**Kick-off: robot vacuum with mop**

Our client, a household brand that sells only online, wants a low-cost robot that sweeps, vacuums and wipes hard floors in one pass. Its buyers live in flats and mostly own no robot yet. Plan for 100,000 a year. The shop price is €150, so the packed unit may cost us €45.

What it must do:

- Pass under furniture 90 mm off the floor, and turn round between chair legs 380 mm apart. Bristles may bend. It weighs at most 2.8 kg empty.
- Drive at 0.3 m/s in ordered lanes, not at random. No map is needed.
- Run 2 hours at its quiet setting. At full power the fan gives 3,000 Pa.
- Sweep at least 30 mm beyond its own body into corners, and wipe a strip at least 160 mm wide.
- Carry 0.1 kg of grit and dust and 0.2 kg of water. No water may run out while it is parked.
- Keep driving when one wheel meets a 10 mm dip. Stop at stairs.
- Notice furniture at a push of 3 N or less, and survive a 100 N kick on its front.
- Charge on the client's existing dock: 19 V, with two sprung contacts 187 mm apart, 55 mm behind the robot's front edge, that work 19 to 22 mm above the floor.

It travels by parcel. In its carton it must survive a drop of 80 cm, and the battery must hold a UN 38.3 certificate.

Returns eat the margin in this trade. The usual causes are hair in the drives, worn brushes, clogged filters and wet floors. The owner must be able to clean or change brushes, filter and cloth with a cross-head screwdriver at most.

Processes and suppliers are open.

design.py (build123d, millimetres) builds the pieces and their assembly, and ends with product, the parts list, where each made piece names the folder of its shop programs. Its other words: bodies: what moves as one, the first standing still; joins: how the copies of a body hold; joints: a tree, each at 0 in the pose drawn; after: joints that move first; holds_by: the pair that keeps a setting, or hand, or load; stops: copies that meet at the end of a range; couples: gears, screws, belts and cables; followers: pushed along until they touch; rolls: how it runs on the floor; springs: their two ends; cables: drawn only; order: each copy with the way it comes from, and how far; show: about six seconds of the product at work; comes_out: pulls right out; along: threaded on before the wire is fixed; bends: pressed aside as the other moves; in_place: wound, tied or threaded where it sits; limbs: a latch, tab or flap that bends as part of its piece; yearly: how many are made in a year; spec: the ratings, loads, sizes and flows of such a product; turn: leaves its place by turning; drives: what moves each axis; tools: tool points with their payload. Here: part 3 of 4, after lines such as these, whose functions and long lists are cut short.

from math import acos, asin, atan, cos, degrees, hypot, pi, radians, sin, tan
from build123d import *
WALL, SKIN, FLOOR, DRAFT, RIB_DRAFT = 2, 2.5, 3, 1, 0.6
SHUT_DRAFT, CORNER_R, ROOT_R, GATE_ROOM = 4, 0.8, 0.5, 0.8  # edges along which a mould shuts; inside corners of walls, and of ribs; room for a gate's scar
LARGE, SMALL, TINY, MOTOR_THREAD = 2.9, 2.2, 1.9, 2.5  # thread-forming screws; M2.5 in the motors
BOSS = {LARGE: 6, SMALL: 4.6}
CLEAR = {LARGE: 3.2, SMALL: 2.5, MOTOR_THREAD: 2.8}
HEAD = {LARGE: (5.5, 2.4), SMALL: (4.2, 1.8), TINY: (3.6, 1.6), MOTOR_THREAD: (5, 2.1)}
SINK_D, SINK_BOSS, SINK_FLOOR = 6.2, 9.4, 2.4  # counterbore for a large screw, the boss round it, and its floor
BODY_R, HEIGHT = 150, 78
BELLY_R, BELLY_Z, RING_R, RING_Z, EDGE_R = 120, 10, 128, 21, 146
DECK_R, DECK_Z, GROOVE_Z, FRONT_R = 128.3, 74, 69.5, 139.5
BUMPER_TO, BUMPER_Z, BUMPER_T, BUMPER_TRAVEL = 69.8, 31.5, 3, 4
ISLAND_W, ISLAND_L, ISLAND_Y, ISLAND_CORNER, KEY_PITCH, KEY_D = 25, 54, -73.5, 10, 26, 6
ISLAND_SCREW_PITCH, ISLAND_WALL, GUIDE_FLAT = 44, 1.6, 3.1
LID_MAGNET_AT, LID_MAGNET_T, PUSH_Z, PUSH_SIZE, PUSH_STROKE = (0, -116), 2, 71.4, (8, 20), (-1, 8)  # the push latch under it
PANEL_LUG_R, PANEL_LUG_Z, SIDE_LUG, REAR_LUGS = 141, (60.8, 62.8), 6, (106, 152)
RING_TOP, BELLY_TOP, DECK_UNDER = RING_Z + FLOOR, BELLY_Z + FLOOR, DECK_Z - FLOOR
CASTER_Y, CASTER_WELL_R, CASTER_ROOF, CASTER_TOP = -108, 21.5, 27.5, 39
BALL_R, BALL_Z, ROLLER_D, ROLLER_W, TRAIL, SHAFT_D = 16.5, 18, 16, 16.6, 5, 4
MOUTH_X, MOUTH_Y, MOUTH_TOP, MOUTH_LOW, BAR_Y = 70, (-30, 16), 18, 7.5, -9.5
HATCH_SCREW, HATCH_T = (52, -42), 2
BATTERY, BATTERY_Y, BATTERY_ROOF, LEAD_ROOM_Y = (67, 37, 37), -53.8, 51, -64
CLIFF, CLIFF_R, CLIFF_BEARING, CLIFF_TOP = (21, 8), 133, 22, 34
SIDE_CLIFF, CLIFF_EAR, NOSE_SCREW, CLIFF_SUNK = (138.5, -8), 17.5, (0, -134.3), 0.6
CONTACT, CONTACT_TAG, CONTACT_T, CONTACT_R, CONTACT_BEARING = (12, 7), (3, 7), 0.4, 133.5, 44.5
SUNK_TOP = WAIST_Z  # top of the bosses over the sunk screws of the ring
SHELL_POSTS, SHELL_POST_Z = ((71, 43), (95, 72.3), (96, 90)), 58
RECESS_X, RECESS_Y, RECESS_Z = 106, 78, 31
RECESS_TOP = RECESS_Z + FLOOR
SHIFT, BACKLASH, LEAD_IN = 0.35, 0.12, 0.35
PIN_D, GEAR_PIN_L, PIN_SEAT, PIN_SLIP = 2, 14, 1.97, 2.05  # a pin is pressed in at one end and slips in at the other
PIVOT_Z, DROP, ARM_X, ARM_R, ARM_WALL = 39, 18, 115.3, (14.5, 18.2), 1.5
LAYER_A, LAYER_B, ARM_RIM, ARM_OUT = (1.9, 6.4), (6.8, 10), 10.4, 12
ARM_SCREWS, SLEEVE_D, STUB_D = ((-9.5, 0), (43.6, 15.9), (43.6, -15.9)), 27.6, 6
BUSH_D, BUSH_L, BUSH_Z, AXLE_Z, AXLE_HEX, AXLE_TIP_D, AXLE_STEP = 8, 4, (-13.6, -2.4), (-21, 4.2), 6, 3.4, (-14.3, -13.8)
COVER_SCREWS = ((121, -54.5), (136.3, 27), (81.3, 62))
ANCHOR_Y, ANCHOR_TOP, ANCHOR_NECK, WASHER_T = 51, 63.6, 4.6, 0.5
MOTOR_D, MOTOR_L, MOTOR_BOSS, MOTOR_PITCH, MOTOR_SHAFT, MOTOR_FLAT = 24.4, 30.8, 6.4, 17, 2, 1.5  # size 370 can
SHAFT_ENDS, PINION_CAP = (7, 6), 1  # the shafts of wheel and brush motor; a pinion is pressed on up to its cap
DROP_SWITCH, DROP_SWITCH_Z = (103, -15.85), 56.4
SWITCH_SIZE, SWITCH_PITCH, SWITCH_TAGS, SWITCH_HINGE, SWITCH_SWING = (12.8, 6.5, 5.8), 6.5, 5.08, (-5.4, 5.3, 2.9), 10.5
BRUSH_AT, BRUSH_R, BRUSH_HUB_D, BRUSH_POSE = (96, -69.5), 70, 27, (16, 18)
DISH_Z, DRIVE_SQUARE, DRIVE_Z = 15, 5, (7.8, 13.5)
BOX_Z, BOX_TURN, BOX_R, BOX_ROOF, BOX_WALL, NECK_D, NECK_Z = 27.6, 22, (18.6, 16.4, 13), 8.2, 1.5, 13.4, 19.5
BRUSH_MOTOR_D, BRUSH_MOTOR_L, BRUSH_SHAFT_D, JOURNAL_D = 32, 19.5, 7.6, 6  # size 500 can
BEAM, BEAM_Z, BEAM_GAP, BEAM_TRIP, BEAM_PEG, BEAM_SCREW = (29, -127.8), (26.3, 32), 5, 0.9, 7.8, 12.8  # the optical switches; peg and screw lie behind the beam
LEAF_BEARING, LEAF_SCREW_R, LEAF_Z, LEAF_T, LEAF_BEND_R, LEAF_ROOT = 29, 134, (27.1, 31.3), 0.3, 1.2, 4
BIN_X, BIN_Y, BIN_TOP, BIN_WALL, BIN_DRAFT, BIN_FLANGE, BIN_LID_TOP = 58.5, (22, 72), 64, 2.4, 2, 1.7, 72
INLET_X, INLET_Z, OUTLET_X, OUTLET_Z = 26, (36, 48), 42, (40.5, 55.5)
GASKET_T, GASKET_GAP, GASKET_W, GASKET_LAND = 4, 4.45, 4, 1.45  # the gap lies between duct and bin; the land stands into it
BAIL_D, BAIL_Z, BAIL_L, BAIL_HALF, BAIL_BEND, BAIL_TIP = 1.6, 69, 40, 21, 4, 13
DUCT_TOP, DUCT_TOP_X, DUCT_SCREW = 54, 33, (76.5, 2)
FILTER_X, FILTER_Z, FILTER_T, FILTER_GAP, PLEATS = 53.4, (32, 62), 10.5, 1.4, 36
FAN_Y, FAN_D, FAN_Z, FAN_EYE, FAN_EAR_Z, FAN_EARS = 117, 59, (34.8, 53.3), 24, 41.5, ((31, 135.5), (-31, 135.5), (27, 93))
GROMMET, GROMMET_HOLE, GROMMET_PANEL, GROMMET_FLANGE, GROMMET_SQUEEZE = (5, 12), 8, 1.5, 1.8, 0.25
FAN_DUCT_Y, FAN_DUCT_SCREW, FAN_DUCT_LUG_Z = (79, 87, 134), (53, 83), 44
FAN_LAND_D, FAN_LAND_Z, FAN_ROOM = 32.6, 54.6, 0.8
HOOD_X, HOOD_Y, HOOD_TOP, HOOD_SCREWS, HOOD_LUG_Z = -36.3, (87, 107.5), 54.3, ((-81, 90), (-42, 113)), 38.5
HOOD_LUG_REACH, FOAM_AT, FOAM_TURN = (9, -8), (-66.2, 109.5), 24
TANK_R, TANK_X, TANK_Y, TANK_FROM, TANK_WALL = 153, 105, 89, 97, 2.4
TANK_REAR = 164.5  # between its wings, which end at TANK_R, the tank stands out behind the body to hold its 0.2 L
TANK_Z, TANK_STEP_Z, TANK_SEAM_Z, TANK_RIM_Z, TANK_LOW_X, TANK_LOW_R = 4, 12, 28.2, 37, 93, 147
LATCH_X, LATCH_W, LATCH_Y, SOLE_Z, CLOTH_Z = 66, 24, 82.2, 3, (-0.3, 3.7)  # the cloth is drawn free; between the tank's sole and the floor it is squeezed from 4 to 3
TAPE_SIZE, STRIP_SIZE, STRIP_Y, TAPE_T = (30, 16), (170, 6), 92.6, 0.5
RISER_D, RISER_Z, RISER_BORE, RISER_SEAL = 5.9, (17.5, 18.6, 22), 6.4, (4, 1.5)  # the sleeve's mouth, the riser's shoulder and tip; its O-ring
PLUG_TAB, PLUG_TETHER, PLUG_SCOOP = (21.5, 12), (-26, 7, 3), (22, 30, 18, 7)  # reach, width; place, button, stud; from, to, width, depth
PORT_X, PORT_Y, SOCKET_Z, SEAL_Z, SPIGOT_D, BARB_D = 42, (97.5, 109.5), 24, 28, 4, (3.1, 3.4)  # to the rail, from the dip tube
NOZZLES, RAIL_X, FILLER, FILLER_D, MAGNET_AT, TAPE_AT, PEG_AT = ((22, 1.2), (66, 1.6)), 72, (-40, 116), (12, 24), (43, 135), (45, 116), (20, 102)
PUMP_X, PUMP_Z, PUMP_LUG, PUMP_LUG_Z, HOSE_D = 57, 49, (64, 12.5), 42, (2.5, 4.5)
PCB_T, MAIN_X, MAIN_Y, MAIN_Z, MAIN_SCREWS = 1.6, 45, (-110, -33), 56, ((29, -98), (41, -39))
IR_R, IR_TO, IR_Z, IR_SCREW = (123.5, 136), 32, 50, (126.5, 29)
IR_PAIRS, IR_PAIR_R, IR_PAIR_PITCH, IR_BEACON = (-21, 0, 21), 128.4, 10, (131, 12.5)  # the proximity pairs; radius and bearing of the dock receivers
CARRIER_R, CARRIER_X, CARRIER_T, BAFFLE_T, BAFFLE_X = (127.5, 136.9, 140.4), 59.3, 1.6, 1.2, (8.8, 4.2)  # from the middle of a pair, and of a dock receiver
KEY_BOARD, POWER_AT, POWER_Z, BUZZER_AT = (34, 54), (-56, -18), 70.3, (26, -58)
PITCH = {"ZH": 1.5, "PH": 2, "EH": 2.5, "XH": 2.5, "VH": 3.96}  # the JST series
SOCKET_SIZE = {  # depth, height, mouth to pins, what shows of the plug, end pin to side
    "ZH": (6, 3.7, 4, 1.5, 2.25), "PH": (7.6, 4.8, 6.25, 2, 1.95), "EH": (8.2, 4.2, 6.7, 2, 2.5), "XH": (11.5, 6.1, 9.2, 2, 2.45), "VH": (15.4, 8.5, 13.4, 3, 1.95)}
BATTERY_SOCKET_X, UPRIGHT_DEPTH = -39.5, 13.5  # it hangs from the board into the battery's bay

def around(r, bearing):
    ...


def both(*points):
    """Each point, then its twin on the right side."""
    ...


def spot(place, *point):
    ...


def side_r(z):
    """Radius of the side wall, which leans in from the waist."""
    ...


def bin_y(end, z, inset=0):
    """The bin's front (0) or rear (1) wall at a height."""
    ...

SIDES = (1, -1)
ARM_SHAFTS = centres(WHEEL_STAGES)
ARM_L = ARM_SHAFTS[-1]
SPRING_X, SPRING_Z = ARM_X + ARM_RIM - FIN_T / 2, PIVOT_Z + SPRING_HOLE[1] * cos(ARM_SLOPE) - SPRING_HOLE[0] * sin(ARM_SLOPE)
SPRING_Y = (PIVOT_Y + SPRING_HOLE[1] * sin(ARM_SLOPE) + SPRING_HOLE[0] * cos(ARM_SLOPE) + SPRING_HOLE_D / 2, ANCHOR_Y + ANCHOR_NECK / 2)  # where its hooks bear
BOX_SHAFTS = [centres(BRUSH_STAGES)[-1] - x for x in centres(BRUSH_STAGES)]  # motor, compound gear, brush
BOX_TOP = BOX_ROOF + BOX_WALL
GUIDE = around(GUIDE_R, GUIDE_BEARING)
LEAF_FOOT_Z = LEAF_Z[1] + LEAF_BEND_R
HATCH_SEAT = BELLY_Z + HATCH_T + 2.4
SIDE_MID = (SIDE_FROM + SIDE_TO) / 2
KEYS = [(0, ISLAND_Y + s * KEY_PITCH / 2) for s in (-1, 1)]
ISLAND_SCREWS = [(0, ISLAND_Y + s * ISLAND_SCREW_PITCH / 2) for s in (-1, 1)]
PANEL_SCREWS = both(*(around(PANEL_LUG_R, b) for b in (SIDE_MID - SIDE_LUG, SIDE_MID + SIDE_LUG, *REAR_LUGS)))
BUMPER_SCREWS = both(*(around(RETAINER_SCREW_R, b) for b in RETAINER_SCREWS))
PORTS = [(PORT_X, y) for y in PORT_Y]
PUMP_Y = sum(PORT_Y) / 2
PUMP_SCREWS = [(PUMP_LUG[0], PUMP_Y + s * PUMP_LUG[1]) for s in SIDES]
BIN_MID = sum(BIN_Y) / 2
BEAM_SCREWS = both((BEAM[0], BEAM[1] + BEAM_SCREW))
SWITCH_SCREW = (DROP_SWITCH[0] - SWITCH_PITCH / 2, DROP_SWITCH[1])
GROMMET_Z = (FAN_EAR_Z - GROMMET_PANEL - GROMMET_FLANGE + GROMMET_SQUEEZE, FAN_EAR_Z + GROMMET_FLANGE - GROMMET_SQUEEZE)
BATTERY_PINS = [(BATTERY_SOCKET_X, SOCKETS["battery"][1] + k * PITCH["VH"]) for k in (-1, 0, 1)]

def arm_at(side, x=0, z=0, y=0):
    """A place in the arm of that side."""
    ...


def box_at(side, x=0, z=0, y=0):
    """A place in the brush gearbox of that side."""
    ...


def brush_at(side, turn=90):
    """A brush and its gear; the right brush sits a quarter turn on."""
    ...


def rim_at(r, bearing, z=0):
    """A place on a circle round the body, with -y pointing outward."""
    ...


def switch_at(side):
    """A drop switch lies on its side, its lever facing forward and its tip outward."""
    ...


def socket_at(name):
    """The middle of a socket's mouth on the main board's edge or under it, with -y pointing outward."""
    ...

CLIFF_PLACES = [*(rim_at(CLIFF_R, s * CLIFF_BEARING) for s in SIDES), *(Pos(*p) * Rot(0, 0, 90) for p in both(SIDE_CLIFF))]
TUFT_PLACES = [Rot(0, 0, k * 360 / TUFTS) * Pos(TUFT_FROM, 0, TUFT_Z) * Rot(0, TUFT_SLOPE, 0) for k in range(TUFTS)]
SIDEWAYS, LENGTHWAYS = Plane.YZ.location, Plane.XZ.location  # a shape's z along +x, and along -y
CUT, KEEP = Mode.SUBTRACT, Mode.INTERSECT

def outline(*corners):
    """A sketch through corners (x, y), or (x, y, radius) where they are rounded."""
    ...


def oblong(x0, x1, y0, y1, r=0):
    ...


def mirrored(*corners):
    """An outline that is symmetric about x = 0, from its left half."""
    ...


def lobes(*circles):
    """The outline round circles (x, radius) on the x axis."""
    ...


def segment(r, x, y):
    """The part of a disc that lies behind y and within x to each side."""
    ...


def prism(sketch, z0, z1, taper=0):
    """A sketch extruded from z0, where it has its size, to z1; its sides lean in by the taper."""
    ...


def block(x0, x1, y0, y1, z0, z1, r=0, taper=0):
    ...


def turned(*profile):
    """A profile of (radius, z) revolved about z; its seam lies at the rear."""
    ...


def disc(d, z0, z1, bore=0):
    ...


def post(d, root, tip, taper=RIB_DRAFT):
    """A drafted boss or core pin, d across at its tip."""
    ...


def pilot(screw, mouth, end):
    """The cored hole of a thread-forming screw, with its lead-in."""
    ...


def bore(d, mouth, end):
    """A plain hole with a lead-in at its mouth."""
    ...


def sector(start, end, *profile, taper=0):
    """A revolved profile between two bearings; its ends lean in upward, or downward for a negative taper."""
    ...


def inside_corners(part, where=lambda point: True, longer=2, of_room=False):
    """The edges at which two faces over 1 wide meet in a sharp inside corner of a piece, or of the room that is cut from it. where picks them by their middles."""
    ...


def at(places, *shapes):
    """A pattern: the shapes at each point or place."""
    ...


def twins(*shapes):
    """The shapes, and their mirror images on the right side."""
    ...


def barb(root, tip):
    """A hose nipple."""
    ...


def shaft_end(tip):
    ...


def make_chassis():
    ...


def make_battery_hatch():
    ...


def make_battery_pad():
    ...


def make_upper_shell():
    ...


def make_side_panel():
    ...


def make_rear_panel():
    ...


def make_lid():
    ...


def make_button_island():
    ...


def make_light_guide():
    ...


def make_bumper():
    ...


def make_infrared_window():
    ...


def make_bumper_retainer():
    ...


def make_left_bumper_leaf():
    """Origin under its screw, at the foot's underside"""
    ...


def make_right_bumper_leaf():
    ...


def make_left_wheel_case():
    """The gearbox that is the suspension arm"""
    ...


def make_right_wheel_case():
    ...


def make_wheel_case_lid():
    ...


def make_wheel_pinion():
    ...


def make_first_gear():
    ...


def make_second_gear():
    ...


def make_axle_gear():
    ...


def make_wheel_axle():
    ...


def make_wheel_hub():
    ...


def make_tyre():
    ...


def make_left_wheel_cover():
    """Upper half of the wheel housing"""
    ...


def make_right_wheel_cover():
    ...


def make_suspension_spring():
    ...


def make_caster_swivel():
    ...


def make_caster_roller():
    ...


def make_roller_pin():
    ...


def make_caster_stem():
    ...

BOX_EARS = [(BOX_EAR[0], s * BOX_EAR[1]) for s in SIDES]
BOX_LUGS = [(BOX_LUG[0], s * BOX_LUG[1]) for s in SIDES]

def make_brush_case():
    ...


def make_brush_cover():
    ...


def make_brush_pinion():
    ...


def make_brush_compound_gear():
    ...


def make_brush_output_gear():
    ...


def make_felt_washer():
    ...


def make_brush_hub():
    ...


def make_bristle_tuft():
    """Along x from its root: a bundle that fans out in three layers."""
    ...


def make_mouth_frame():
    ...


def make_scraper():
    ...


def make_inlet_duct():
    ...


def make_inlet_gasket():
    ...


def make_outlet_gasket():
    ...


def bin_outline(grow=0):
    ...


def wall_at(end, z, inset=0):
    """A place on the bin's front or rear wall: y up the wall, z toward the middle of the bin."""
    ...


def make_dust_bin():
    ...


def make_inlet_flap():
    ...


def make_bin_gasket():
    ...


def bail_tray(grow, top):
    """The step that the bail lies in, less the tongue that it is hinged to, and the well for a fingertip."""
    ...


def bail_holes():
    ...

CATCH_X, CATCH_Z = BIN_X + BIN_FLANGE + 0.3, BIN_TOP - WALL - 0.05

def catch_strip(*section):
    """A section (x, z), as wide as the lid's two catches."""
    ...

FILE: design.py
def make_bin_lid():
    under, foot, x, z = BIN_LID_TOP - WALL, BIN_TOP + 1, CATCH_X, CATCH_Z
    with BuildPart() as lid:
        add(prism(bin_outline(), foot, BIN_LID_TOP, DRAFT))
        add(prism(bin_outline(-WALL), foot, under, DRAFT), mode=CUT)
        bosses = [block(-3.2, 3.2, BIN_MID + s * (BAIL_TIP - 2), BIN_MID + s * BAIL_HALF, under + 1, BAIL_Z - 3.1, taper=DRAFT) for s in SIDES]
        add([*(step & prism(bin_outline(-1), foot - 5, under + 1) for step in bail_tray(1.6, BIN_LID_TOP)), *bosses])
        add(twins(block(BIN_X - 1, x + 1.35, BIN_MID - 7, BIN_MID + 7, under, BIN_LID_TOP)))
        add(twins(block(39.4, 40.6, BIN_Y[1] - 12, BIN_Y[1] - BIN_WALL - 0.4, FILTER_Z[1] + 0.3, under + 1, taper=-RIB_DRAFT),
                  block(39.4, 40.6, BIN_Y[0] + BIN_WALL + 0.4, BIN_Y[0] + 8, FILTER_Z[1], under + 1, taper=-RIB_DRAFT)))  # they centre the lid and hold the filter down
        add(bail_tray(0, HEIGHT), mode=CUT)
        fillet(inside_corners(lid.part, lambda p: 4 < abs(p.X) < BIN_X - 1), ROOT_R)
        add(bail_holes() + catch_strip((BIN_X, under - 1), (x + 2, under - 1), (x + 2, HEIGHT), (BIN_X, HEIGHT)), mode=CUT)
        add(catch_strip((x + 0.15, BIN_LID_TOP), (x, z), (x - 1.1, z), (x - 1.1, z - 0.5), (x + 0.3, z - 2.4), (x + 1.5, z - 2.4), (x + 1.35, BIN_LID_TOP)))
    return lid.part


def make_bin_bail():
    """Its ends are sprung into the lid's holes"""
    with BuildPart() as bail:
        with BuildLine():
            FilletPolyline((0, -BAIL_TIP), (0, -BAIL_HALF), (BAIL_L, -BAIL_HALF), (BAIL_L, BAIL_HALF), (0, BAIL_HALF), (0, BAIL_TIP), radius=BAIL_BEND)
        with BuildSketch(Plane.XZ.offset(BAIL_TIP)):
            Circle(BAIL_D / 2)
        sweep()
    return bail.part


FILTER_HALF = (FILTER_Z[1] - FILTER_Z[0]) / 2


def make_filter_frame():
    """Its back lies on the filter gasket at z = 0; the rails wedge it there"""
    wedge_up = 2 * FILTER_HALF * tan(radians(BIN_DRAFT + RIB_DRAFT))
    with BuildPart() as frame:
        add(block(-FILTER_X, FILTER_X, -FILTER_HALF, FILTER_HALF, 0, FILTER_T + 2, 1.5, DRAFT))
        add(SIDEWAYS * prism(outline((-FILTER_HALF, -1), (FILTER_HALF, -1), (FILTER_HALF, FILTER_T + wedge_up), (-FILTER_HALF, FILTER_T)), -60, 60), mode=KEEP)
        add(block(-FILTER_X + 1.6, FILTER_X - 1.6, -FILTER_HALF + 1.6, FILTER_HALF - 1.6, 0, FILTER_T - 1.2, taper=DRAFT), mode=CUT)
        fillet(inside_corners(frame.part), ROOT_R)
        add([block(s * 1, s * (FILTER_X - 6), t * 1, t * (FILTER_HALF - 3.5), 0, 20, 1) for s in SIDES for t in SIDES], mode=CUT)
    return frame.part


def make_filter_gasket():
    with BuildPart() as foam:  # under the rims of frame and element
        add(block(-FILTER_X + 0.2, FILTER_X - 0.2, -FILTER_HALF + 0.2, FILTER_HALF - 0.2, 0, 2, 1.5))
        add(block(-FILTER_X + 4, FILTER_X - 4, -FILTER_HALF + 4, FILTER_HALF - 4, -1, 3, 1), mode=CUT)
    return foam.part


def make_filter_mesh():
    with BuildPart() as mesh:
        add(block(-FILTER_X + 2.3, FILTER_X - 2.3, -FILTER_HALF + 2.3, FILTER_HALF - 2.3, FILTER_T - 1.5, FILTER_T - 1.2))
    return mesh.part


def make_pleated_filter():
    x, y, top = FILTER_X - 1.9, FILTER_HALF - 1.9, FILTER_T - 1.55
    fold = [((x - 0.5) * (k / PLEATS - 1), 0.3 + (top - 2.2) * (k % 2)) for k in range(2 * PLEATS + 1)]
    with BuildPart() as element:
        add(block(-x, x, -y, y, 0, top, ROOT_R))
        add(block(-x + 1, x - 1, -y + 1, y - 1, -1, 20), mode=CUT)
        add(LENGTHWAYS * prism(outline(*fold, *((u, v + 1.6) for u, v in fold[::-1])), -y + 0.5, y - 0.5))
    return element.part


def snout(*rows):
    """A duct lofted along y through rows of (y, half width, bottom, top)."""
    return Solid.make_loft([Wire.make_polygon([(-x, y, z0), (x, y, z0), (x, y, z1), (-x, y, z1)]) for y, x, z0, z1 in rows], ruled=True)


def fan_duct_room(grow=0):
    (y0, y1, y2), g = FAN_DUCT_Y, grow
    room = snout((y0 - 1, 46.8 + g, RECESS_TOP + 2.3 - g, 64.4 + g), (y1 - 1, 38.8 + g, 56.1 - g, 64.2 + g), (y2 - 1.6 + g, 15.8 + g, 56.7 - g, 62.3 + g))
    return room.fillet(CORNER_R + g, [edge for edge in room.edges() if (edge % 0.5).Y or edge.center().Y > FAN_Y])


def make_fan_duct():
    (y0, y1, y2), (lug_x, lug_y) = FAN_DUCT_Y, FAN_DUCT_SCREW
    with BuildPart() as duct:
        add(block(-48.5, 48.5, y0, y0 + 1.6, RECESS_TOP + 0.3, 66))  # welding flange
        add(snout((y0 + 0.5, 47.8, RECESS_TOP + 1.5, 65.95), (y1, 40, 54.5, 65.8), (y2, 17, 55.1, 63.8)))
        add(LENGTHWAYS * block(-lug_x - 3.5, lug_x + 3.5, FAN_DUCT_LUG_Z, FAN_DUCT_LUG_Z + WALL, -y0, -y0 - 7.5, taper=RIB_DRAFT) - snout((y0 + 3, 40, 40, 50), (y1, 40, 40, 50)))
        fillet(inside_corners(duct.part, lambda p: p.Y > y0 + 1.5 and FAN_DUCT_LUG_Z - 5 < p.Z < FAN_LAND_Z), CORNER_R)
        add(Pos(0, FAN_Y) * disc(FAN_LAND_D, FAN_LAND_Z, FAN_LAND_Z + 1))  # level land for the gasket
        add(fan_duct_room(), mode=CUT)
        add([Pos(0, FAN_Y) * disc(FAN_EYE, 50, 58), *at(both((lug_x, lug_y)), Rot(0, 0, 90) * prism(lobes((0, CLEAR[SMALL] / 2), (6, CLEAR[SMALL] / 2 + 0.1)), 40, 50))], mode=CUT)
    return duct.part


def make_fan_grille():
    y0, z0, z1 = FAN_DUCT_Y[0], RECESS_TOP + 0.3, 66
    with BuildPart() as grille:  # its face is parallel to the bin's back
        add(SIDEWAYS * prism(outline((y0, z0), (y0, z1), *((bin_y(1, z) + GASKET_GAP, z) for z in (z1, z0))), -48.5, 48.5))
        add((fan_duct_room(-0.1) & block(-50, 50, y0, y0 + 0.8, 44, z1)) - block(-43.6, 43.6, y0, y0 + 1, z0, z1 - 3))  # the tongue locates it for welding
        add([block(x - 4.4, x + 4.4, y0 - 5, y0 + 1, *OUTLET_Z) for x in (10.5 * (k - 3.5) for k in range(8))], mode=CUT)
    return grille.part


def make_fan_gasket():
    with BuildPart() as foam:
        add(disc(FAN_EYE + 8, 0, 2, FAN_EYE))
    return foam.part


def hood_outline(inset=0):
    (y0, y1), start = HOOD_Y, HOOD_X + inset
    return outline((start, y0 + inset), (-72 + inset / 2, y0 + inset), (-108 + inset, 132), (-55 - inset, 160), (-47 - inset, y1 - inset), (start, y1 - inset))


def inside_panel():
    """It leans 3 degrees, so that the mould shuts off on the duct's end."""
    foot = side_r(RECESS_TOP) - SKIN - 0.2
    return turned((0, RECESS_TOP - 4), (foot + 0.2, RECESS_TOP - 4), (foot - 1.4, RECESS_TOP + 26), (0, RECESS_TOP + 26))


def make_outlet_duct():
    with BuildPart() as duct:
        add(prism(hood_outline(), RECESS_TOP, HOOD_TOP, RIB_DRAFT))
        add([block(x - 3, x + 3, y - 3, y + 3, HOOD_LUG_Z, HOOD_LUG_Z + WALL, 2.5) for x, y in HOOD_SCREWS])
        add([block(x, x + way, y - 3, y + 3, HOOD_LUG_Z, HOOD_LUG_Z + WALL) for (x, y), way in zip(HOOD_SCREWS, HOOD_LUG_REACH)])
        add([prism(hood_outline(1.7), RECESS_TOP, HOOD_TOP - 1.7, RIB_DRAFT), *at(HOOD_SCREWS, disc(CLEAR[SMALL], 30, 45))], mode=CUT)
        add(inside_panel(), mode=KEEP)
        fillet(inside_corners(duct.part, lambda p: p.X > HOOD_SCREWS[0][0] + 10 or p.Z > HOOD_LUG_Z + WALL + 1), CORNER_R)
    return duct.part


def make_exhaust_foam():
    with BuildPart() as foam:
        add(block(-17.5, 17.5, 0, HOOD_TOP - 1.7 - RECESS_TOP, 0, 5, 1))
    return foam.part


# ---------------------------------------------------------------- water tank and mop
def tank_outline(inset=0):
    return segment(TANK_REAR - inset, TANK_X - inset, TANK_Y + inset)


def tank_foot(inset=0):
    return segment(TANK_LOW_R - inset, TANK_LOW_X - inset, TANK_Y + inset)


def rail_outline(grow=0):
    return oblong(-RAIL_X - grow, RAIL_X + grow, PORT_Y[0] - 3.2 - grow, PORT_Y[0] + 3.2 + grow, 2.5 + grow)


def make_tank_base():
    step, floor, front = TANK_STEP_Z + WALL, TANK_Z + TANK_WALL, RECESS_Y + 0.8
    with BuildPart() as base:
        add(sector(TANK_FROM, 360 - TANK_FROM, (BODY_R + 0.35, TANK_STEP_Z), (TANK_R, TANK_STEP_Z), (TANK_R - 0.2, TANK_SEAM_Z), (BODY_R + 0.55, TANK_SEAM_Z),
                   taper=RIB_DRAFT))  # wings; the rear wall between them belongs to the tank's outline
        add([prism(tank_outline(), TANK_STEP_Z, TANK_SEAM_Z, RIB_DRAFT), prism(tank_foot(), TANK_STEP_Z, SOLE_Z, BIN_DRAFT)])  # its sole backs the whole cloth
        add(prism(outline((-TANK_X, front, 3), (TANK_X, front, 3), (TANK_X, TANK_Y + 1), (-TANK_X, TANK_Y + 1)), TANK_STEP_Z, step))  # front ledge
        add([prism(tank_outline(TANK_WALL), TANK_SEAM_Z, step, RIB_DRAFT), prism(tank_foot(TANK_WALL + 0.3), step + 0.1, floor, BIN_DRAFT)], mode=CUT)
        add(twins(block(82.5, 88, front, front + 7, TANK_STEP_Z + 1, TANK_STEP_Z - 2.5, 1), block(94, 98, front, front + 5, TANK_STEP_Z + 1, TANK_STEP_Z - 1.5, 1),
                  Pos(46, front + 6) * disc(4, TANK_STEP_Z + 1, TANK_STEP_Z - 1)))
        (a, b), (c, d) = ((side / 2 + 0.3 for side in size) for size in (TAPE_SIZE, STRIP_SIZE))
        add([*at(both(TAPE_AT), block(-a, a, -b, b, 0, TANK_Z, 2)), block(-c, c, TANK_Y - 1, STRIP_Y + d, 0, TANK_Z, 1)], mode=CUT)  # the hook tapes lie sunk in it
        add(prism(rail_outline(1.1), floor - 1, floor + 0.8) - [prism(rail_outline(0.1), 0, step), block(PORT_X - 3, PORT_X + 3, *PORT_Y, 0, step)])  # kerb that locates the rail, open at its gate
        add([Pos(0, front - 5) * disc(25, 0, step + 1), *at(both((LATCH_X, 0)), block(-5.6, 5.6, LATCH_Y - 1.2, LATCH_Y + 2.8, 10, step + 1)),
             *(hole for x, d in NOZZLES for hole in at(both((x, PORT_Y[0])), disc(d, 0, floor + 1)))], mode=CUT)
    return base.part


def plug_outline(gap=0):
    """Button, tether and pull tab, about the filler's middle."""
    (reach, wide), (far, button, _) = PLUG_TAB, PLUG_TETHER
    return [lobes((far, button / 2 + gap), (far + 1, button / 2 + gap)), oblong(far, 0, -2 - gap, 2 + gap), oblong(0, reach + gap, -wide / 2 - gap, wide / 2 + gap, 3 + gap)]


def plug_rooms(grow):
    """The recess that the plug lies in, the scoop under its tab, and the hole for its tether's stud."""
    near, far, wide, deep = PLUG_SCOOP
    return at([FILLER], disc(FILLER_D[1] + 2 * grow, RECESS_Z - 2 - grow, RECESS_Z), *(prism(part, RECESS_Z - 2 - grow, RECESS_Z) for part in plug_outline(0.5 + grow)),
              prism(lobes((near, wide / 2 + grow), (far, wide / 2 + grow)), RECESS_Z, RECESS_Z - deep - grow, 10),
              Pos(PLUG_TETHER[0], 0) * disc(PLUG_TETHER[2] + 2 * grow, RECESS_Z - 5.5 - grow, RECESS_Z))


def make_tank_top():
    under, floor = TANK_SEAM_Z, SOCKET_Z - 1.5
    with BuildPart() as top:
        add(sector(TANK_FROM + 0.07, 359.93 - TANK_FROM, (BODY_R + 0.35, under), (TANK_R - 0.5, under), (TANK_R, under + 0.6), (TANK_R - 0.15, TANK_RIM_Z - 0.5),
                   (TANK_R - 0.7, TANK_RIM_Z), (BODY_R + 0.5, TANK_RIM_Z), taper=RIB_DRAFT))
        add(prism(tank_outline(0.2), under, RECESS_Z))
        add(prism(tank_outline(TANK_WALL + 0.15), under - 1.5, under) - prism(tank_outline(TANK_WALL + 1.35), 0, 40))  # welding lip
        add([Pos(*PORTS[0]) * post(10.8, under + 1, RISER_Z[0]), Pos(*PORTS[1]) * post(11, under + 1, floor), Pos(*PORTS[1]) * post(4.6, floor + 1, TANK_Z + TANK_WALL + 1),
             *plug_rooms(1.8), *at(both(MAGNET_AT), post(9, under + 1, RECESS_Z - 4.6)), *at(both(PEG_AT), post(6.4, under + 1, RECESS_Z - 5))])
        add([*at(PORTS, post(8, RECESS_Z + 1, SOCKET_Z), post(2, SOCKET_Z + 1, TANK_Z)), *plug_rooms(0), Pos(FILLER) * disc(FILLER_D[0], 20, 40),
             Pos(*PORTS[0]) * bore(RISER_BORE, RISER_Z[0], floor), *at(both(MAGNET_AT), post(6.1, 40, RECESS_Z - 3.05)), *at(both(PEG_AT), post(3.2, 40, RECESS_Z - 3.4))], mode=CUT)
    return top.part


def make_water_rail():
    """The cross pipe over the four outlets. Its riser slides into the top's sleeve with an O-ring, and leaves the tank's seam free to close"""
    floor, y, r, (_, shoulder, tip) = TANK_Z + TANK_WALL, PORT_Y[0], RISER_SEAL[0] / 2, RISER_Z
    with BuildPart() as rail:
        add(prism(rail_outline(), floor, floor + 3.4, DRAFT))
        add(at(PORTS[:1], post(RISER_D, floor + 3, shoulder), turned((0, shoulder), (r + 0.02, shoulder), (r + 0.02, tip - LEAD_IN), (r - LEAD_IN, tip), (0, tip))))
        add([block(-RAIL_X + 1.7, RAIL_X - 1.7, y - 1.5, y + 1.5, floor, floor + 1.8, 1), Pos(*PORTS[0]) * post(2, floor + 1, tip)], mode=CUT)
    return rail.part


def latch_width():
    return LENGTHWAYS * prism(mirrored((5.25, TANK_Z), (4.8, TANK_STEP_Z), (4.5, 40)), -90, -70)


def make_tank_latch():
    y, floor, catch, half = LATCH_Y, TANK_Z + 2, RECESS_TOP + 0.05, LATCH_W / 2
    with BuildPart() as latch:
        add(block(-half, half, RECESS_Y + 1, TANK_Y - 0.1, TANK_STEP_Z, TANK_Z + 0.5, 1.5, BIN_DRAFT))
        add(block(-half + 1.4, half - 1.4, RECESS_Y + 2.4, TANK_Y - 1.5, TANK_STEP_Z, floor, taper=BIN_DRAFT), mode=CUT)
        add(block(-6, 6, y - 1.7, y + 0.3, 0, floor + 1) & latch_width(), mode=CUT)
        add(twins(block(5.5, 6.1, RECESS_Y, TANK_Y, TANK_Z, TANK_Z + 0.8)), mode=CUT)  # two grooves mark the place for the thumb
        arm = outline((y + 0.3, TANK_Z + 0.5), (y + 2.1, TANK_Z + 0.5), (y + 1.55, catch + 3.2), (y + 0.3, catch + 3.2), (y - 1, catch + 1.15), (y - 1, catch + 0.78), (y - 0.05, catch - 0.17))
        add(SIDEWAYS * prism(arm, -6, 6) & latch_width())  # sprung hook, whose 45 degree ledge lets the tank be pulled off
    return latch.part


def make_port_seal():
    bore, bead = SPIGOT_D / 2 + 0.15, SPIGOT_D / 2 - 0.4
    with BuildPart() as seal:  # its bead grips the spigot
        add(turned((bore, SOCKET_Z), (3.97, SOCKET_Z), (4.04, RECESS_Z), (bore + 0.5, RECESS_Z), (bore, RECESS_Z - 0.8), (bore, SEAL_Z + 1.3), (bead, SEAL_Z + 0.4),
                   (bead, SEAL_Z - 0.4), (bore, SEAL_Z - 1.3)))
    return seal.part


def make_fill_plug():
    """It is peeled out by its tab, and stays on its tether. A bead catches under the filler's rim; the hole is the tank's vent"""
    seat, r, (far, _, stud) = RECESS_Z - 2, FILLER_D[0] / 2 + 0.12, PLUG_TETHER
    with BuildPart() as plug:
        add([prism(part, seat, seat + high) for part, high in zip(plug_outline(), (1.8, 1.2, 1.8))])
        add(turned((0, seat + 1.8), (9.4, seat + 1.8), (9.5, seat), (r, seat), (r, seat - 1.9), (r + 0.25, seat - 2.3), (r - 0.6, seat - 5), (4.4, seat - 5), (4.3, seat), (0, seat)))
        add(Pos(far, 0) * turned((0, seat), (stud / 2 + 0.2, seat), (stud / 2 + 0.2, seat - 2.5), (stud / 2 - 0.3, seat - 3.2), (0, seat - 3.2)))
        add(disc(1.3, seat, RECESS_Z), mode=CUT)
    return plug.part


def make_mop_cloth():
    with BuildPart() as cloth:
        add(prism(tank_foot(2), *CLOTH_Z))
        fillet(cloth.edges().filter_by(Axis.Z), 4)
    return cloth.part


def make_cloth_binding():
    with BuildPart() as binding:
        add(prism(tank_foot(0.2), 0.2, SOLE_Z))
        fillet(binding.edges().filter_by(Axis.Z), 5.8)
        add(make_mop_cloth(), mode=CUT)
    return binding.part


def make_tape(long, wide):
    with BuildPart() as tape:  # one half of a hook-and-loop fastener
        add(block(-long / 2, long / 2, -wide / 2, wide / 2, 0, TAPE_T, 2))
    return tape.part


def make_hose():
    """From a spigot up, and round to the pump"""
    with BuildPart() as hose:
        with BuildLine(Plane.XZ):
            FilletPolyline((0, RECESS_TOP + 0.5), (0, PUMP_Z), (PUMP_X - 0.5 - PORT_X, PUMP_Z), radius=8)
        with BuildSketch(Plane.XY.offset(RECESS_TOP + 0.5)):
            Circle(HOSE_D[1] / 2)
            Circle(HOSE_D[0] / 2, mode=Mode.SUBTRACT)
        sweep()
    return hose.part


# ---------------------------------------------------------------- bare boards and the sensors' carrier
def main_board_outline():
    return oblong(-MAIN_X, MAIN_X, *MAIN_Y, 2)


def make_main_board():
    with BuildPart() as board:
        add(prism(main_board_outline(), 0, PCB_T))
        add(at(both(*MAIN_SCREWS), disc(CLEAR[LARGE], -1, 3)), mode=CUT)
        switch_pins = [spot(socket_at("switch"), s * PITCH["VH"] / 2, SOCKET_SIZE["VH"][2], 0)[:2] for s in SIDES]
        add(at([*BATTERY_PINS, *switch_pins], disc(1.7, -1, 3)), mode=CUT)
    return board.part


def infrared_board_outline():
    bearings = [IR_TO * k / 7 for k in (1, 3, 5, 7)]
    return mirrored(*(around(IR_R[1], b) for b in bearings), *(around(IR_R[0], b) for b in bearings[::-1]))


def make_infrared_board():
    with BuildPart() as board:
        add(prism(infrared_board_outline(), 0, PCB_T))
        add(at(both(around(*IR_SCREW)), disc(CLEAR[SMALL], -1, 3)), mode=CUT)
    return board.part


def baffles():
    """Walls between and beside each emitter and its receiver, and one that shades each dock receiver from the other's side."""
    near, _, far = CARRIER_R
    wall = lambda x: oblong(x - BAFFLE_T / 2, x + BAFFLE_T / 2, -(far ** 2 - (abs(x) + BAFFLE_T / 2) ** 2) ** 0.5, -near)
    pairs = at([Rot(0, 0, b) for b in IR_PAIRS], *(wall(k * BAFFLE_X[0]) for k in (-1, 0, 1)))
    return pairs + [Rot(0, 0, s * IR_BEACON[1]) * wall(-BAFFLE_X[1] * s) for s in SIDES]


def make_sensor_carrier():
    """It holds the two front cliff sensors down, and its black walls keep the infrared board's beams apart"""
    (near, edge, _), top = CARRIER_R, CLIFF_TOP + CARRIER_T
    with BuildPart() as carrier:
        add(disc(2 * edge, CLIFF_TOP, top, 2 * near - 1) & block(-CARRIER_X, CARRIER_X, -BODY_R, 0, CLIFF_TOP, top))
        add([prism(wall, IR_Z - PCB_T - 0.1, CLIFF_TOP, -RIB_DRAFT) for wall in baffles()])
        add([Pos(NOSE_SCREW) * post(5.6, CLIFF_TOP + 1, SUNK_TOP + 0.1), *at(CLIFF_PLACES[:2], block(-4, 4, CLIFF[1] / 2, CLIFF[1] / 2 + 1.4, CLIFF_TOP - 2.5, CLIFF_TOP + 1))])
        add([Pos(NOSE_SCREW) * pilot(LARGE, SUNK_TOP + 0.1, CLIFF_TOP + 0.3), *at(both(around(*IR_SCREW)), disc(BOSS[SMALL] + 1, CLIFF_TOP, top))], mode=CUT)
    return carrier.part


def button_board_outline():
    return oblong(-KEY_BOARD[0] / 2, KEY_BOARD[0] / 2, ISLAND_Y - KEY_BOARD[1] / 2, ISLAND_Y + KEY_BOARD[1] / 2, 2)


def make_button_board():
    with BuildPart() as board:
        add(prism(button_board_outline(), 0, PCB_T))
        add(at(ISLAND_SCREWS, disc(CLEAR[SMALL], -1, 3)), mode=CUT)
    return board.part


# ---------------------------------------------------------------- bought parts
def make_screw(d, length):
    """Pan head with a cross recess: thread-forming, or ISO 7045 in the motors."""
    (head, high), r = HEAD[d], d / 2
    tip = [(r - 0.3, -length), (r, 0.3 - length)] if d == MOTOR_THREAD else [(0.2 * r, -length), (r, 0.8 * d - length)]
    with BuildPart() as screw:
        add(turned((0, -length), *tip, (r, 0), (head / 2, 0), (head / 2, 0.55 * high), (0.31 * head, high), (0, high)))
        add(at([Rot(0, 0, 0), Rot(0, 0, 90)], block(-0.27 * head, 0.27 * head, -0.3, 0.3, 0.45 * high, high + 1)), mode=CUT)
    return screw.part


def make_gear_pin():
    r, length = PIN_D / 2, GEAR_PIN_L
    with BuildPart() as pin:
        add(turned((0, 0), (r - 0.2, 0), (r, 0.2), (r, length - 0.2), (r - 0.2, length), (0, length)))
    return pin.part


def make_o_ring(inside, cord):
    with BuildPart() as ring:
        Torus((inside + cord) / 2, cord / 2)
    return ring.part


def make_washer(d, bore):
    with BuildPart() as washer:  # ISO 7089
        add(disc(d, 0, WASHER_T, bore))
    return washer.part


def make_rivet():
    grip = FLOOR + CONTACT_T
    with BuildPart() as rivet:
        add(turned((0, 1.2), (1.1, 0.85), (1.75, 0), (1, 0), (1, -grip), (1.75, -grip), (1.1, -grip - 0.85), (0, -grip - 1.2)))
    return rivet.part


def make_bush():
    with BuildPart() as bush:
        add(disc(BUSH_D, 0, BUSH_L, SHAFT_D))
        chamfer(bush.edges().filter_by(GeomType.CIRCLE), 0.2)
    return bush.part


def make_magnet(thick):
    with BuildPart() as magnet:
        add(disc(6, 0, thick))
        chamfer(magnet.edges().filter_by(GeomType.CIRCLE), 0.2)
    return magnet.part


def make_grommet():
    bore, rim, neck, t, f = GROMMET[0] / 2, GROMMET[1] / 2, GROMMET_HOLE / 2, GROMMET_PANEL, GROMMET_FLANGE
    with BuildPart() as grommet:
        add(turned((bore, f, 0.35), (rim, f, 0.7), (rim, 0, 0.7), (neck, 0), (neck, -t), (rim, -t, 0.7), (rim, -t - f, 0.7), (bore, -t - f, 0.35)))
    return grommet.part


def can(d, length):
    """A brushed motor's can, its face on z = 0, with two M2.5 holes and two terminals."""
    with BuildPart() as motor:
        add(turned((0, -length), (d / 2 - 0.5, -length), (d / 2 - 0.5, 2 - length), (d / 2, 2 - length), (d / 2, 0, 0.9), (MOTOR_BOSS / 2, 0), (MOTOR_BOSS / 2, 1.5), (0, 1.5)))
        add(at([(0, s * d / 3) for s in SIDES], block(-1.2, 1.2, -0.2, 0.2, -length, -length - 2.5)))
        add([disc(MOTOR_SHAFT + 0.04, -length, 2), *at([(0, s * MOTOR_PITCH / 2) for s in SIDES], disc(MOTOR_THREAD, -4, 0))], mode=CUT)
    return motor.part


def make_wheel_motor():
    return can(MOTOR_D, MOTOR_L)


def make_wheel_motor_shaft():
    with BuildPart() as shaft:
        add([disc(MOTOR_SHAFT, -MOTOR_L - 7.5, 1.6), shaft_end(SHAFT_ENDS[0]), disc(13, -MOTOR_L - 7.5, -MOTOR_L - 5)])  # with the encoder's magnet
    return shaft.part


def make_wheel_encoder():
    back = -MOTOR_L - 2.5
    with BuildPart() as board:
        add([disc(MOTOR_D - 1, back - 1.2, back, 4), *at([(0, s * 8.8) for s in SIDES], block(-2, 2, -0.8, 0.8, back - 1, back - 4.5)),
             block(7.4, 11, -4.5, 4.5, back - 1, back - 5)])  # Hall sensors, socket
    return board.part


def make_brush_motor():
    return can(BRUSH_MOTOR_D, BRUSH_MOTOR_L)


def make_brush_motor_shaft():
    with BuildPart() as shaft:
        add([disc(MOTOR_SHAFT, 1 - BRUSH_MOTOR_L, 1.6), shaft_end(SHAFT_ENDS[1])])
    return shaft.part


def make_blower():
    (z0, z1), r, (y0, y1) = FAN_Z, FAN_D / 2, (y - FAN_Y for y in HOOD_Y)
    ears = [(x, y - FAN_Y) for x, y in FAN_EARS]
    with BuildPart() as housing:
        add([turned((0, z0), (r, z0, 1.5), (r, z1, 1.5), (0, z1)), block(HOOD_X + 0.3, 0, y0 + 0.7, y1, z0, z1)])
        add([Rot(0, 0, degrees(atan(y / x)) + 180 * (x < 0)) * prism(lobes((r - 6, 8), (hypot(x, y), 6.2)), FAN_EAR_Z - GROMMET_PANEL, FAN_EAR_Z) for x, y in ears])
        add([disc(FAN_D - 2.6, z0 + 1.3, z1 - 1.3), block(HOOD_X, 0, y0 + 2, y1 - 1.7, z0 + 1.3, z1 - 1.3), disc(FAN_EYE, z1 - 2, z1), *at(ears, disc(GROMMET_HOLE, z0, z1))], mode=CUT)
        add([disc(20, z0 + 1, z0 + 7), block(r - 1, r + 3, -5, 5, z0 + 3, z0 + 8)])  # stator, socket
        add(disc(3.04, z0 + 1, z1), mode=CUT)
    return housing.part


def make_impeller():
    z0, z1 = FAN_Z
    with BuildPart() as impeller:
        add(turned((0, z0 + 1.1), (1.5, z0 + 1.1), (1.5, z0 + 7.4), (10.5, z0 + 7.4), (10.5, z0 + 2), (11.5, z0 + 2), (11.5, z0 + 7.4), (26, z0 + 7.4), (26, z0 + 8.6),
                   (5, z0 + 8.6), (2, z0 + 12), (0, z0 + 12)))
        add(at([Rot(0, 0, 40 * k) * Pos(11, 0) * Rot(0, 0, 50) for k in range(9)], block(0, 17, -0.4, 0.4, z0 + 8, z1 - 2.6)))
        add(disc(52, z1 - 2.8, z1 - 1.8, FAN_EYE))
    return impeller.part


def make_pump():
    """Diaphragm pump with its check valves; its axis lies along x, and its barbs point to -x."""
    half, low = (PORT_Y[1] - PORT_Y[0]) / 2, PUMP_LUG_Z - PUMP_Z
    with BuildPart() as pump:
        add([block(0, 14, -9, 9, low, -low, 2), SIDEWAYS * disc(13, 13, 30), *at([Pos(0, s * half) * SIDEWAYS for s in SIDES], barb(1, -5.5)),
             block(3.8, 10.2, -PUMP_LUG[1] - 3, PUMP_LUG[1] + 3, low, low + WALL, 3),
             *at([(30, s * 3.5) for s in SIDES], block(0, 2, -0.2, 0.2, -1, 1))])
        add([*at([Pos(0, s * half) * SIDEWAYS for s in SIDES], disc(1.6, -6, 4)), block(3, 6, -half - 1, half + 1, -1.5, 1.5),
             *at([(x - PUMP_X, y - PUMP_Y) for x, y in PUMP_SCREWS], disc(CLEAR[SMALL], low, 0))], mode=CUT)
    return pump.part


def make_battery():
    x, y, z = BATTERY
    with BuildPart() as pack:  # four 18650 cells, two by two, in a sleeve
        add(SIDEWAYS * block(-y / 2, y / 2, 0, z, -x / 2, x / 2, 9))
    return pack.part


def cliff_head():
    x, y = CLIFF[0] / 2 - 0.15, CLIFF[1] / 2 - 0.15
    with BuildPart() as head:
        add(block(-x, x, -y, y, RING_Z + 0.8, CLIFF_TOP, 1.9))
        add(twins(block(0.7, x - 1.3, 1.1 - y, y - 1.1, RING_Z, RING_Z + 5, 0.8)), mode=CUT)
        add(twins(Pos(x / 2, 0) * turned((0, RING_Z + 2.5), (1.5, RING_Z + 2.5, 1.2), (1.5, RING_Z + 6), (0, RING_Z + 6))))  # emitter and receiver
    return head.part


def make_front_cliff_sensor():
    x, y = CLIFF[0] / 2, CLIFF[1] / 2
    with BuildPart() as sensor:
        add(cliff_head())
        add(block(-x - 0.65, x + 0.65, 1.5 - y, y + 1, RING_TOP, RING_TOP + 1.5, 1) - block(1 - x, x - 1, -y, y - 1, 0, CLIFF_TOP))  # it hangs in its window by this flange
    return sensor.part


def make_side_cliff_sensor():
    with BuildPart() as sensor:
        add(cliff_head())
        add([block(0, CLIFF_EAR, -3, 3, CLIFF_TOP - 4, CLIFF_TOP + 1.5), Pos(CLIFF_EAR, 0) * disc(6, SUNK_TOP + 0.1, CLIFF_TOP + 1.5)])
        add(Pos(CLIFF_EAR, 0) * pilot(LARGE, SUNK_TOP + 0.1, CLIFF_TOP + 0.3), mode=CUT)
    return sensor.part


def make_bumper_sensor():
    """Slotted optical switch; the origin lies under its beam."""
    half, high = BEAM_GAP / 2 + 4.3, BEAM_Z[1] - BEAM_Z[0]
    with BuildPart() as sensor:
        add([block(-half, half, -2.2, BEAM_PEG + 2, 0, high, 0.5), block(-3.2, 3.2, BEAM_PEG, BEAM_SCREW + 3.2, 0, WALL, 1.5)])
        add([block(-BEAM_GAP / 2, BEAM_GAP / 2, -3, BEAM_PEG - 2, 0, high), Pos(0, BEAM_PEG) * disc(2, 0, 2.5), Pos(0, BEAM_SCREW) * disc(CLEAR[SMALL], 0, WALL),
             *twins(block(0, BEAM_GAP / 2 + 0.5, -0.25, 0.25, 1.5, high - 1.5))], mode=CUT)
    return sensor.part


def make_microswitch():
    length, high, thick = SWITCH_SIZE
    with BuildPart() as case:
        add(block(-length / 2, length / 2, -1.5, high - 1.5, 0, thick, 0.4))
        add([block(x - 0.25, x + 0.25, -5, -1, thick / 2 - 0.6, thick / 2 + 0.6) for x in (-SWITCH_TAGS, 0, SWITCH_TAGS)])
        add([*at(both((SWITCH_PITCH / 2, 0)), disc(2, 0, thick)), block(-2.75, -0.25, 2.2, 5, thick / 2 - 0.85, thick / 2 + 0.85), Pos(SWITCH_HINGE) * disc(1.3, -1.7, 1.7)], mode=CUT)
    return case.part


def make_microswitch_lever():
    with BuildPart() as lever:
        add(at([Pos(SWITCH_HINGE) * Rot(0, 0, 12.5)], disc(1.2, -1.6, 1.6), block(0, 10.8, -0.15, 0.15, -1.6, 1.6)))
        add(Pos(-1.5, 0, SWITCH_HINGE[2]) * LENGTHWAYS * disc(1.6, -6.06, -4))  # plunger
    return lever.part


def make_power_switch():
    with BuildPart() as housing:
        add([block(-7.5, 7.5, -5.25, 5.25, 0, 1.5, 1), block(-6.6, 6.6, -4.1, 4.1, -10.5, 0), *at([(0, 0), (5, 0)], block(-0.4, 0.4, -1.4, 1.4, -16.5, -10))])
        add(twins(LENGTHWAYS * prism(outline((6.55, -0.8), (7.3, -2.4), (6.55, -6.8)), -1.9, 1.9)))  # snap wedges
        add([block(-5.6, 5.6, -3.4, 3.4, -4, 2), Pos(0, 0, 0.75) * LENGTHWAYS * disc(1.3, -3.85, 3.85)], mode=CUT)
    return housing.part


def make_power_rocker():
    with BuildPart() as rocker:
        add(at([Pos(0, 0, 0.75) * Rot(0, -11, 0) * LENGTHWAYS], disc(10.9, -3.25, 3.25) & prism(outline((0, 1.05), (5.45, 2.1), (5.45, -2), (-5.45, -2), (-5.45, 2.1)), -4, 4),
               disc(1.2, -3.8, 3.8)))
    return rocker.part

def make_push_latch():
    """A push on the lid frees its plunger, which lifts the lid; the next push locks it."""
    d, long = PUSH_SIZE
    with BuildPart() as housing:
        add(turned((0, -long), (d / 2 - 0.5, -long), (d / 2, 0.5 - long), (d / 2, 0), (d / 2 + 1.2, 0), (d / 2 + 1.2, 1), (0, 1)))
        add(twins(LENGTHWAYS * prism(outline((d / 2 - 0.5, -1.65), (d / 2 + 0.6, -1.65), (d / 2 - 0.5, -6.5)), -1.2, 1.2)))  # snap wedges
        add(disc(d - 2.3, 3 - long, 2), mode=CUT)
    return housing.part


def make_latch_plunger():
    d, long = PUSH_SIZE
    with BuildPart() as plunger:  # with a steel cap for the lid's magnet
        add(disc(d - 2.5, 3 - long - PUSH_STROKE[0], DECK_Z + 0.1 - PUSH_Z))
    return plunger.part


def make_connector(ways, series, upright=False):
    """A header with its keyed plug in it, as one piece"""
    (depth, high, _, plug, side), half = SOCKET_SIZE[series], PITCH[series] * (ways - 1) / 2
    depth = UPRIGHT_DEPTH if upright else depth
    with BuildPart() as connector:
        add([block(-half - side, half + side, 0, depth, 0, high), block(-half - 1.3, half + 1.3, -plug, 1, 0.5, high - 0.5), block(-half - 1.9, half + 1.9, -plug, 0.8 - plug, 0.5, high)])
        add(block(-0.6, 0.6, 0, depth / 2, high - 0.5, high), mode=CUT)  # keyway
    return connector.part


def make_touch_spring():
    with BuildPart() as spring:  # from a key's pad to the island
        add(disc(8, 0, HEIGHT - ISLAND_WALL - DECK_UNDER, 7.2))
    return spring.part


# ---------------------------------------------------------------- assembly
HERE, OVER = Location(), Rot(180, 0, 0)  # OVER: a screw driven upward, or a motor that stands with its shaft down
LEAF_PLACES = [rim_at(LEAF_SCREW_R, s * LEAF_BEARING, LEAF_FOOT_Z) for s in SIDES]
FILTER_PLACE = wall_at(1, sum(FILTER_Z) / 2, BIN_WALL + FILTER_GAP)

if __name__ == "__main__":
    large, small, long_small, motor_screw = make_screw(LARGE, 9.5), make_screw(SMALL, 6.5), make_screw(SMALL, 9.5), make_screw(MOTOR_THREAD, 4)
    gear_pin, magnet, tape, strip = make_gear_pin(), make_magnet(3), make_tape(*TAPE_SIZE), make_tape(*STRIP_SIZE)
    assembly = Compound(children=[
        HERE * make_chassis(),  # Chassis-1
        HERE * make_upper_shell(),  # Upper shell-1
        *[Rot(0, 0, s * SIDE_MID) * make_side_panel() for s in SIDES],  # Side panel
        HERE * make_rear_panel(),  # Rear panel-1
        HERE * make_lid(),  # Lid-1
        Pos(*LID_MAGNET_AT, DECK_Z + 0.1) * make_magnet(LID_MAGNET_T),  # Lid magnet-1
        Pos(*LID_MAGNET_AT, PUSH_Z) * make_push_latch(),  # Push latch-1
        Pos(*LID_MAGNET_AT, PUSH_Z) * make_latch_plunger(),  # Latch plunger-1
        HERE * make_button_island(),  # Button island-1
        *[Pos(*p) * make_light_guide() for p in KEYS],  # Light guide
        *[Pos(*p, SUNK_TOP - SINK_FLOOR + 0.1) * OVER * large for p in both(GUIDE)] + [Pos(*p, SHELL_POST_Z - SINK_FLOOR) * OVER * large for p in both(*SHELL_POSTS)],  # Shell screw
        *[Pos(*p, PANEL_LUG_Z[0]) * OVER * small for p in PANEL_SCREWS],  # Panel screw
        HERE * make_battery_hatch(),  # Battery hatch-1
        *[Pos(*p, HATCH_SEAT - WALL) * OVER * large for p in both(HATCH_SCREW)],  # Hatch screw
        Pos(0, BATTERY_Y, BELLY_Z + HATCH_T + 0.6) * make_battery(),  # Battery-1
        Pos(0, BATTERY_Y, BATTERY_ROOF - 2) * make_battery_pad(),  # Battery pad-1
        HERE * make_bumper(),  # Bumper-1
        HERE * make_infrared_window(),  # Infrared window-1
        HERE * make_bumper_retainer(),  # Bumper retainer-1
        *[Pos(*p, BUMPER_Z - WALL) * OVER * small for p in BUMPER_SCREWS],  # Bumper screw
        LEAF_PLACES[0] * make_left_bumper_leaf(),  # Left bumper leaf-1
        LEAF_PLACES[1] * make_right_bumper_leaf(),  # Right bumper leaf-1
        *[place * Pos(0, 0, LEAF_T) * small for place in LEAF_PLACES],  # Leaf screw
        *[Pos(*p, BEAM_Z[0]) * make_bumper_sensor() for p in both(BEAM)],  # Bumper sensor
        *[Pos(*p, BEAM_Z[0] + WALL) * small for p in BEAM_SCREWS],  # Bumper sensor screw
        *[switch_at(s) * make_microswitch() for s in SIDES],  # Microswitch
        *[switch_at(s) * make_microswitch_lever() for s in SIDES],  # Switch lever
        *[Pos(*p, DROP_SWITCH_Z) * OVER * make_screw(TINY, 9.5) for p in both(SWITCH_SCREW)],  # Switch screw
        arm_at(1) * make_left_wheel_case(),  # Left wheel case-1
        arm_at(-1) * make_right_wheel_case(),  # Right wheel case-1
        *[arm_at(s) * make_wheel_case_lid() for s in SIDES],  # Wheel case lid
        *[arm_at(s, x, ARM_OUT, y) * small for x, y in ARM_SCREWS for s in SIDES],  # Wheel case screw
        *[arm_at(s) * make_wheel_motor() for s in SIDES],  # Wheel motor
        *[arm_at(s) * make_wheel_motor_shaft() for s in SIDES],  # Wheel motor shaft
        *[arm_at(s) * make_wheel_encoder() for s in SIDES],  # Wheel encoder
        *[arm_at(s, 0, ARM_WALL, t * MOTOR_PITCH / 2) * motor_screw for t in SIDES for s in SIDES],  # Wheel motor screw
        *[arm_at(s) * make_wheel_pinion() for s in SIDES],  # Wheel pinion
        *[arm_at(s, ARM_SHAFTS[1]) * make_first_gear() for s in SIDES],  # First gear
        *[arm_at(s, ARM_SHAFTS[2]) * make_second_gear() for s in SIDES],  # Second gear
        *[arm_at(s, x, ARM_OUT - GEAR_PIN_L) * gear_pin for x in ARM_SHAFTS[1:3] for s in SIDES],  # Wheel gear pin
        *[arm_at(s, ARM_L) * make_axle_gear() for s in SIDES],  # Axle gear
        *[arm_at(s, ARM_L) * make_wheel_axle() for s in SIDES],  # Wheel axle
        *[arm_at(s, ARM_L, z) * make_bush() for z in BUSH_Z for s in SIDES],  # Axle bush
        *[arm_at(s, ARM_L) * make_wheel_hub() for s in SIDES],  # Wheel hub
        *[arm_at(s, ARM_L) * make_tyre() for s in SIDES],  # Tyre
        HERE * make_left_wheel_cover(),  # Left wheel cover-1
        HERE * make_right_wheel_cover(),  # Right wheel cover-1
        *[Pos(*p, SUNK_TOP - SINK_FLOOR + 0.1) * OVER * large for p in both(*COVER_SCREWS)],  # Wheel cover screw
        *[Pos(s * SPRING_X, SPRING_Y[1], SPRING_Z) * LENGTHWAYS * make_suspension_spring() for s in SIDES],  # Suspension spring
        *[Pos(s * SPRING_X, ANCHOR_Y, ANCHOR_TOP) * make_washer(6, 2.7) for s in SIDES],  # Anchor washer
        *[Pos(s * SPRING_X, ANCHOR_Y, ANCHOR_TOP + WASHER_T) * long_small for s in SIDES],  # Anchor screw
        Pos(0, CASTER_Y) * make_caster_swivel(),  # Caster swivel-1
        Pos(0, CASTER_Y) * make_caster_stem(),  # Caster stem-1
        Pos(0, CASTER_Y + TRAIL, ROLLER_D / 2) * SIDEWAYS * make_caster_roller(),  # Caster roller-1
        Pos(0, CASTER_Y + TRAIL, ROLLER_D / 2) * SIDEWAYS * make_roller_pin(),  # Roller pin-1
        *[box_at(s) * make_brush_case() for s in SIDES],  # Brush case
        *[box_at(s) * make_brush_cover() for s in SIDES],  # Brush cover
        *[box_at(s, x, -BOX_WALL, y) * OVER * small for x, y in BOX_EARS for s in SIDES],  # Brush cover screw
        *[box_at(s, x, WALL, y) * large for x, y in BOX_LUGS for s in SIDES],  # Brush case screw
        *[box_at(s, BOX_SHAFTS[0], BOX_TOP) * OVER * make_brush_motor() for s in SIDES],  # Brush motor
        *[box_at(s, BOX_SHAFTS[0], BOX_TOP) * OVER * make_brush_motor_shaft() for s in SIDES],  # Brush motor shaft
        *[box_at(s, BOX_SHAFTS[0], BOX_ROOF, t * MOTOR_PITCH / 2) * OVER * motor_screw for t in SIDES for s in SIDES],  # Brush motor screw
        *[box_at(s, BOX_SHAFTS[0]) * make_brush_pinion() for s in SIDES],  # Brush pinion
        *[box_at(s, BOX_SHAFTS[1]) * make_brush_compound_gear() for s in SIDES],  # Brush compound gear
        *[box_at(s, BOX_SHAFTS[1], BOX_TOP - GEAR_PIN_L) * gear_pin for s in SIDES],  # Brush gear pin
        *[brush_at(s, 0) * Pos(0, 0, BOX_Z) * make_brush_output_gear() for s in SIDES],  # Brush output gear
        *[Pos(*p, DISH_Z + FLOOR) * make_felt_washer() for p in both(BRUSH_AT)],  # Felt washer
        *[brush_at(s) * make_brush_hub() for s in SIDES],  # Brush hub
        *[brush_at(s) * place * make_bristle_tuft() for place in TUFT_PLACES for s in SIDES],  # Bristle tuft
        *[Pos(*p, DRIVE_Z[0] - 1.8) * OVER * long_small for p in both(BRUSH_AT)],  # Brush screw
        HERE * make_mouth_frame(),  # Mouth frame-1
        HERE * make_scraper(),  # Scraper-1
        HERE * make_inlet_duct(),  # Inlet duct-1
        *[Pos(*p, MOUTH_TOP + WALL) * small for p in both(DUCT_SCREW)],  # Inlet duct screw
        wall_at(0, sum(INLET_Z) / 2, -GASKET_GAP) * make_inlet_gasket(),  # Inlet gasket-1
        HERE * make_dust_bin(),  # Dust bin-1
        wall_at(0, sum(INLET_Z) / 2, BIN_WALL) * make_inlet_flap(),  # Inlet flap-1
        Pos(0, 0, BIN_TOP) * make_bin_gasket(),  # Bin gasket-1
        HERE * make_bin_lid(),  # Bin lid-1
        Pos(0, BIN_MID, BAIL_Z) * make_bin_bail(),  # Bin bail-1
        wall_at(1, sum(FILTER_Z) / 2, BIN_WALL) * make_filter_gasket(),  # Filter gasket-1
        FILTER_PLACE * make_filter_frame(),  # Filter frame-1
        FILTER_PLACE * make_filter_mesh(),  # Filter mesh-1
        FILTER_PLACE * make_pleated_filter(),  # Pleated filter-1
        wall_at(1, sum(OUTLET_Z) / 2, -GASKET_GAP) * make_outlet_gasket(),  # Outlet gasket-1
        HERE * make_fan_grille(),  # Fan grille-1
        HERE * make_fan_duct(),  # Fan duct-1
        *[Pos(*p, FAN_DUCT_LUG_Z + WALL) * small for p in both(FAN_DUCT_SCREW)],  # Fan duct screw
        Pos(0, FAN_Y, FAN_Z[1]) * make_fan_gasket(),  # Fan gasket-1
        Pos(0, FAN_Y) * make_blower(),  # Blower-1
        Pos(0, FAN_Y) * make_impeller(),  # Impeller-1
        *[Pos(*p, FAN_EAR_Z) * make_grommet() for p in FAN_EARS],  # Blower grommet
        *[Pos(*p, GROMMET_Z[1]) * make_washer(7, 3.2) for p in FAN_EARS],  # Blower washer
        *[Pos(*p, GROMMET_Z[1] + WASHER_T) * small for p in FAN_EARS],  # Blower screw
        HERE * make_outlet_duct(),  # Outlet duct-1
        *[Pos(*p, HOOD_LUG_Z + WALL) * small for p in HOOD_SCREWS],  # Outlet duct screw
        Pos(*FOAM_AT, RECESS_TOP) * Rot(0, 0, FOAM_TURN) * LENGTHWAYS * make_exhaust_foam(),  # Exhaust foam-1
        HERE * make_tank_base(),  # Tank base-1
        HERE * make_tank_top(),  # Tank top-1
        HERE * make_water_rail(),  # Water rail-1
